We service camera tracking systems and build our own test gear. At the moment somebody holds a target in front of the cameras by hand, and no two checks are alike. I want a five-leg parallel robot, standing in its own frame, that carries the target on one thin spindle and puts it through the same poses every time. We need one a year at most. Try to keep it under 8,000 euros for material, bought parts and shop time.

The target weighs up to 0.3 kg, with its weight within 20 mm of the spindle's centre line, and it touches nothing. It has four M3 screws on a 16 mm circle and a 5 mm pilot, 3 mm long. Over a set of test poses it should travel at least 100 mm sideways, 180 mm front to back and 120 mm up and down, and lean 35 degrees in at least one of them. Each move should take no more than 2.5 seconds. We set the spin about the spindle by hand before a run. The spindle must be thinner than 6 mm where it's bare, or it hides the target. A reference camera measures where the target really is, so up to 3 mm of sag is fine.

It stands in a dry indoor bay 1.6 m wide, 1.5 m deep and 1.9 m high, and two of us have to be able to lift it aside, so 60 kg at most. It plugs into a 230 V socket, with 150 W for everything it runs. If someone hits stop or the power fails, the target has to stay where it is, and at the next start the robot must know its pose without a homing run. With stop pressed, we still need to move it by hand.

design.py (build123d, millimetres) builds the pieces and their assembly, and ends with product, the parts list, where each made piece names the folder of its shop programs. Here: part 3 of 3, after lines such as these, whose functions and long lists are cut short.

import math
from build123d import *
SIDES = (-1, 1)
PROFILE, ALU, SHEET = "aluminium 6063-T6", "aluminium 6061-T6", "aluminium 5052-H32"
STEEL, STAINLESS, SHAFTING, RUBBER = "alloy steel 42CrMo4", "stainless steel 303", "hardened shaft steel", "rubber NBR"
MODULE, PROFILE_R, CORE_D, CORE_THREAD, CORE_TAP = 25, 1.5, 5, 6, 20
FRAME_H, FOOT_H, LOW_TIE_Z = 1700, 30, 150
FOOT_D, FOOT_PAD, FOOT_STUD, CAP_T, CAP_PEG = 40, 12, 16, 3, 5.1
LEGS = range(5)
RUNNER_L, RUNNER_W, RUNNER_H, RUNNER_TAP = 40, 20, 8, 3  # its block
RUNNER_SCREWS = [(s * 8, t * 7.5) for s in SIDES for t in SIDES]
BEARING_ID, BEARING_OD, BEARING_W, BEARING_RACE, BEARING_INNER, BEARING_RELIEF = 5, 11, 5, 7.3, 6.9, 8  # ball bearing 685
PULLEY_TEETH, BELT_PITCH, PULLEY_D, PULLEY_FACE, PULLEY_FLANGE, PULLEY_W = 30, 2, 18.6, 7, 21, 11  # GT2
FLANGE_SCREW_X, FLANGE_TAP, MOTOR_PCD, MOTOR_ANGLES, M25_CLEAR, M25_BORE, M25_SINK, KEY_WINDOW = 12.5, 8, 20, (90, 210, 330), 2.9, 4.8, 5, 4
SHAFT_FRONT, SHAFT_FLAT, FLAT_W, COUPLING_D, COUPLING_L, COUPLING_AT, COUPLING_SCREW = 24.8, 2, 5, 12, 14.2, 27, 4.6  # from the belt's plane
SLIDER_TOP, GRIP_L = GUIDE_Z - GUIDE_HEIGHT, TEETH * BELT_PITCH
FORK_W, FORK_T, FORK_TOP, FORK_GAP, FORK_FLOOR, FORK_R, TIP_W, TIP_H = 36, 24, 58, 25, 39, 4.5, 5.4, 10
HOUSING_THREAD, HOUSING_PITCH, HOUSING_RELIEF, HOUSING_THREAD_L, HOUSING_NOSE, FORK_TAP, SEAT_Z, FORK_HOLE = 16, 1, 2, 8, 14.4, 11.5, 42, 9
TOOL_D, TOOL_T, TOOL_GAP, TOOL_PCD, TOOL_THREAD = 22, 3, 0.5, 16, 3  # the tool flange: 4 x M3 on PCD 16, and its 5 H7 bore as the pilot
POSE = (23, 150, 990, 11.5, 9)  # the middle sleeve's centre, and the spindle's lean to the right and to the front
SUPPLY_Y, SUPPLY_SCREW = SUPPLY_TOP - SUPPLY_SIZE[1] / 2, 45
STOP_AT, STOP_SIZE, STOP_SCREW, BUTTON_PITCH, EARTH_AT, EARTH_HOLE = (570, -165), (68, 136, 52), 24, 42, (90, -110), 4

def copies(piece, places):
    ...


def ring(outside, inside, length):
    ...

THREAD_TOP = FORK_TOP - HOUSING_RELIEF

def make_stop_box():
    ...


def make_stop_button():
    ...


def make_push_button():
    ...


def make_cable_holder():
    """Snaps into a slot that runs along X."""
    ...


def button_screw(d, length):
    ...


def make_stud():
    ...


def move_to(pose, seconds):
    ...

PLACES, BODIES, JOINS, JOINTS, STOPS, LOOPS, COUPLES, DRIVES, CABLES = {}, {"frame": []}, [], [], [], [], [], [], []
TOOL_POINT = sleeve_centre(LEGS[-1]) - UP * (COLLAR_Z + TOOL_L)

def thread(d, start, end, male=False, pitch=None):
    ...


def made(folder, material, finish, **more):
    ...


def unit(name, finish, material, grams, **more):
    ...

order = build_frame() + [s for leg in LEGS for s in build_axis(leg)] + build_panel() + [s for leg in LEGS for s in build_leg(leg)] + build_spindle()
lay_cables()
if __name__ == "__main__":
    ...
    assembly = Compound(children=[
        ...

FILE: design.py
        *copies(make_stop_box(), PLACES["Stop box"]),  # Stop box
        *copies(make_stop_button(), PLACES["Stop button"]),  # Stop button
        *copies(make_push_button(), PLACES["Reset button"]),  # Reset button
        *copies(make_push_button(), PLACES["Release button"]),  # Release button
        *copies(button_screw(4, 12), PLACES["Stop screw"]),  # Stop screw
        *copies(make_stud(), PLACES["Earth stud"]),  # Earth stud
        *copies(ring(8, 4.3, 0.5), PLACES["Lock washer"]),  # Lock washer
        *copies(ring(9, 4.3, 0.8), PLACES["Earth washer"]),  # Earth washer
        *copies(make_cable_holder(), PLACES["Cable holder"]),  # Cable holder
    ])

    SILVER, BLACK = "aluminium", "blackened steel"
    GEARMOTOR = "DC gear motor 24 V 20 W, 28:1, with 2 W power-off brake of 15 mN m and battery-free multi-turn absolute encoder (SSI, RS-422)"
    IDLER, STOP = "GT2 idler pulley, 30 teeth, bore 5, with its bearings", "emergency stop station, latching, 2 NC 24 V 10 A, with reset button 1 NO and brake release button 2 NO"
    GUIDE = "miniature linear ball guide MGN9H, light preload, rail 1360 long"
    HOUSING_SCREWS_IN = dict(d=HOUSING_THREAD, pitch=HOUSING_PITCH)
    product = {
        "name": "Five-leg parallel robot",
        "yearly": 1,
        "pieces": {
            "Post": made("post", PROFILE, SILVER), "Roof beam": made("roof_beam", PROFILE, SILVER), "Cross tie": made("cross_tie", PROFILE, SILVER),
            "Side beam": made("side_beam", PROFILE, SILVER), "Front rail": made("front_rail", PROFILE, SILVER), "Sign": made("sign", "acrylic", "white plastic"),
            "Rail": made("rail", ALU, SILVER), "Hanger": made("hanger", ALU, SILVER), "Saddle": made("saddle", ALU, SILVER), "Drive block": made("drive_block", ALU, SILVER),
            "Idler block": made("idler_block", ALU, SILVER), "Clevis": made("clevis", ALU, SILVER), "Motor flange": made("motor_flange", ALU, SILVER),
            "Drive shaft": made("drive_shaft", STAINLESS, "stainless steel"), "Slider": made("slider", ALU, SILVER),
            "Buffer": made("buffer", RUBBER, "black rubber"), "Carriage": made("carriage", ALU, SILVER), "Boss": made("boss", ALU, SILVER),
            "Upper yoke": made("upper_yoke", STEEL, BLACK), "Lower yoke": made("lower_yoke", STEEL, BLACK), "Centre block": made("centre_block", STEEL, "steel"),
            "Thick pin": made("thick_pin", STEEL, "steel"), "Leg plug": made("leg_plug", ALU, SILVER),
            **{f"Leg tube {i + 1}": made(f"leg_tube_{i + 1}", ALU, SILVER) for i in LEGS},
            "Twist stub": made("twist_stub", STEEL, "zinc steel"),
            "Twist housing": made("twist_housing", STEEL, BLACK, threads=[thread(start=(0, 0, THREAD_TOP), end=(0, 0, THREAD_TOP - HOUSING_THREAD_L), male=True, **HOUSING_SCREWS_IN)]),
            "Fork": made("fork", ALU, SILVER, threads=[thread(start=(0, 0, FORK_TOP), end=(0, 0, FORK_TOP - FORK_TAP), **HOUSING_SCREWS_IN)]),
            "Fork tip": made("fork_tip", ALU, "black anodised aluminium"), "Sleeve": made("sleeve", ALU, SILVER), "Lock sleeve": made("lock_sleeve", ALU, SILVER), "Collar": made("collar", STEEL, BLACK),
            "Spacer": made("spacer", STAINLESS, "stainless steel"), "Spindle": made("spindle", SHAFTING, "steel"), "Panel": made("panel", SHEET, SILVER),
            "Tool flange": made("tool_flange", STEEL, BLACK), "Block cover": made("block_cover", SHEET, SILVER), "Pulley spacer": made("pulley_spacer", STAINLESS, "stainless steel"),
            "Bearing cover": made("bearing_cover", SHEET, SILVER), "Driver board": made("driver_board", "FR4", "white plastic"),
            **{name: {"bought": size} for name, size in {
                "Foot nut": "ISO4032 M6", "Bracket screw": "ISO7380 M5x10", "Sign screw": "ISO7380 M4x10", "Nut": "ISO4032 M4", "Saddle screw": "ISO4026 M4x10",
                "Switch screw": "ISO7380 M2.5x8", "End screw": "ISO4762 M3x40", "Bearing outer ring": "BEARING 685", "Bearing inner ring": "BEARING 685",
                "Hub screw": "ISO4026 M3x4", "Flange screw": "ISO4762 M3x40", "Motor screw": "ISO4762 M2.5x25", "Tension screw": "ISO7380 M3x10", "Index pin": "ISO2338 3x8",
                "Magnet": "MAGNET 4x3", "End pin": "ISO2338 2x8", "Carriage screw": "ISO4762 M3x16", "Boss screw": "ISO4762 M4x12", "Thin pin": "ISO2338 3x18",
                "Yoke screw": "ISO4026 M4x6", "Leg pin": "ISO2338 2x12", "Stub washer": "ISO7089 M3", "Stub screw": "ISO7380 M3x8", "Tip screw": "ISO7380 M2.5x16",
                "Trunnion": "ISO2338 4x12", "Collar screw": "ISO4026 M2.5x3", "Duct screw": "ISO7380 M3x5", "Standoff": "STANDOFF M3x10", "Board screw": "ISO7380 M3x6",
                "Supply screw": "ISO7380 M3x8", "Stop screw": "ISO7380 M4x12", "Earth stud": "STUD M4x12", "Earth washer": "ISO7089 M4",
                "Pulley screw": "ISO4026 M3x6", "Idler pin": "ISO2338 5x16", "Clevis screw": "ISO4026 M3x6", "Guide screw": "ISO4762 M3x8", "Hanger screw": "ISO10642 M3x10",
                "Cover screw": "ISO4762 M2x5", "Rear outer ring": "BEARING 684", "Rear inner ring": "BEARING 684", "Spin screw": "ISO4026 M4x8"}.items()},
            "Frame screw": unit("flanged button head screw M6 x 16", "blackened steel", "steel", 5, threads=[thread(CORE_THREAD, (0, 0, 0), (0, 0, -16), male=True)]),
            "Levelling foot": unit("levelling foot, 40 pad, M6 stud", "black plastic", "steel", 28, threads=[thread(CORE_THREAD, (0, 0, FOOT_H + FOOT_STUD), (0, 0, FOOT_PAD + 5), male=True)]),
            "End cap": unit("profile end cap 25 x 50", "black plastic", "PA6", 4),
            "Angle bracket": unit("die-cast angle bracket for slot 6", "black paint", "aluminium A380", 10),
            "Slot nut": unit("slot nut M5 for slot 6", "zinc steel", "steel", 4, threads=[thread(5, (0, 0, -0.5), (0, 0, -6.5))]),
            "Guide rail": unit(GUIDE, "steel", "steel", 515),
            "Guide block": unit(GUIDE, "steel", "steel", 26, threads=[thread(3, (x, y, SLIDER_TOP), (x, y, SLIDER_TOP + RUNNER_TAP)) for x, y in RUNNER_SCREWS]),
            "Limit switch": unit("reed proximity sensor, normally closed, 30 V 0.1 A", "grey plastic", "PA6", 1),
            "Slot strip": unit("rubber slot cover strip, for a 2.5 groove", "black rubber", RUBBER, 8),
            "Tip bush": unit("flanged polymer plain bearing, bore 4, 5.5 outside, 6 long", "dark grey plastic", "PA6", 0.2),
            "Pulley": unit("GT2 pulley without hub, 30 teeth, bore 5", SILVER, ALU, 8, threads=[thread(3, (PULLEY_D / 2, 0, 0), (BEARING_ID / 2, 0, 0))]),
            "Coupling": unit("Oldham coupling, bores 5, 1 N m", SILVER, ALU, 3,
                             threads=[thread(3, (COUPLING_D / 2, 0, s * COUPLING_SCREW), (BEARING_ID / 2, 0, s * COUPLING_SCREW)) for s in SIDES]),
            "Gearmotor": unit(GEARMOTOR, "dark grey paint", "steel", 255, threads=[thread(2.5, *((Rot(0, 0, a) * Pos(MOTOR_PCD / 2, 0, z)).position for z in (0, 6))) for a in MOTOR_ANGLES]),
            "Gearmotor shaft": unit(GEARMOTOR, "steel", "steel", 4),
            "Idler": unit(IDLER, SILVER, ALU, 6), "Idler core": unit(IDLER, "steel", "steel", 2),
            "Belt": unit("GT2 open-ended timing belt, 6 wide, glass cord", "black rubber", "rubber CR", 25),
            "Duct": unit("slotted cable duct, long", "grey plastic", "PVC", 190), "Duct cover": unit("cable duct cover, long", "grey plastic", "PVC", 74),
            "Drop duct": unit("slotted cable duct, short", "grey plastic", "PVC", 44), "Drop duct cover": unit("cable duct cover, short", "grey plastic", "PVC", 17),
            "Motor plug": unit("keyed plug and header, 12 poles, 4 A", "orange plastic", "PA6", 3),
            "Switch terminal": unit("PCB terminal block, 10 poles", "yellow plastic", "PA6", 12), "Power terminal": unit("PCB terminal block, 5 poles, 16 A", "green plastic", "PA6", 6),
            "Release terminal": unit("PCB terminal block, 3 poles, 16 A", "green plastic", "PA6", 4),
            "Power supply": unit("enclosed power supply 230 V to 24 V 150 W, with switch, fuse and IEC C14 inlet", "black paint", "steel", 480,
                                 threads=[thread(3, (s * SUPPLY_SCREW, 0, 0), (s * SUPPLY_SCREW, 0, 7)) for s in SIDES]),
            "Stop box": unit(STOP, "yellow plastic", "PC", 230, threads=[thread(4, (s * STOP_SCREW, 0, 0), (s * STOP_SCREW, 0, 10)) for s in SIDES]),
            "Stop button": unit(STOP, "red plastic", "PC", 30), "Reset button": unit(STOP, "blue plastic", "PC", 15), "Release button": unit(STOP, "black plastic", "PC", 15),
            "Lock washer": unit("toothed lock washer DIN 6797 A, M4", "zinc steel", "steel", 0.2),
            "Cable holder": unit("snap-in cable holder for slot 6", "black plastic", "PA6", 3),
        },
        "bodies": BODIES,
        "joins": JOINS,  # the twist housings, the tension screws and the screws on moving bodies also get medium threadlocker
        "joints": JOINTS,
        "stops": STOPS,
        "loops": LOOPS,
        "couples": COUPLES,
        "drives": DRIVES,
        "tools": [{"on": "Tool flange-1", "at": list(TOOL_POINT), "payload_kg": 0.3}],
        # Mains, 230 V 1 A: the supply's own fused and switched C14 inlet; its earth lead goes to the panel's stud. The supply gives 24 V 6.25 A.
        # Motor rail, 24 V 4.3 A: supply, the stop button's first contact, J7.1, the first pole of relay K1; 1 mm2 leads. 3k3 across that pole precharges the capacitors.
        # Hold rail, 24 V 0.45 A: supply, the stop button's second contact, J7.4, K1's second pole, which the reset button bridges by J7.5. It feeds K1's coil and, by D6, the brakes.
        #   K1 pulls in only when reset is pressed while the controller A1 holds Q1 on. The stop button, a reset of A1 (its watchdog) or a fault drops it: motors dead, brakes closed.
        # Logic, 24 V 0.15 A: supply, J7.3, fuse F1, U6 to 5 V 1 A for the encoders, for A1, which reads the hold rail, and for U12, which gives the ports 3.3 V 0.2 A.
        # Motors 1 to 5, 0.8 A rated: bridges U1 to U5, by J1 to J5 pins 5 and 6 and a four-core cable each.
        #   A1 sets each bridge's limit by U15, from 0 at power-up to 0.85 A at most, and reads the five 0.39 ohm shunts by U13.
        # Brakes 1 to 5, 24 V 85 mA: hold rail, D6, fuse F2, pins 11 and 12 of the same plug and cable, and Q2, which A1 turns on only once it servos; U14 gives its gate 5 V.
        # Brake release, 24 V 0.42 A: while the button is held, one contact feeds F2 by J8.3 from ahead of the stop button, and the other bridges Q2 by J8.1 and J8.2; a three-core cable. It needs neither A1 nor K1.
        # Encoders 1 to 5, 5 V 50 mA, absolute, so there is no homing run: RS-422 transceivers U7 to U11, by pins 1 to 4, 7 and 8 and a screened cable of three twisted pairs each; screen on pin 9.
        #   TVS arrays at the headers clamp each pair to ground: D7 to D11 the data, D12 to D16 the clock.
        # Limit switches, two normally closed in series on each axis: A1, by J6 and a two-core cable each. A broken lead reads as tripped, and the encoder tells which end.
        #   They open at 641 from the middle and stay open up to the buffers at 647; the controller's own limit is 630.
        "cables": CABLES,
        "order": order,
        "show": [move_to((-145, 225, 1120, -18, -12), 1.8), move_to((0, 190, 1000, 18, 38), 1.8), move_to((145, 330, 1060, 17, 10), 2.1), move_to(POSE, 1.8)],
        "spec": {"grams": 50000, "volts": 230, "watts": 150, "mates": [["Tool flange-1", f"PCD {TOOL_PCD}"]]},  # the mass is an estimate, from the profile's mass a metre and the catalogue masses
    }
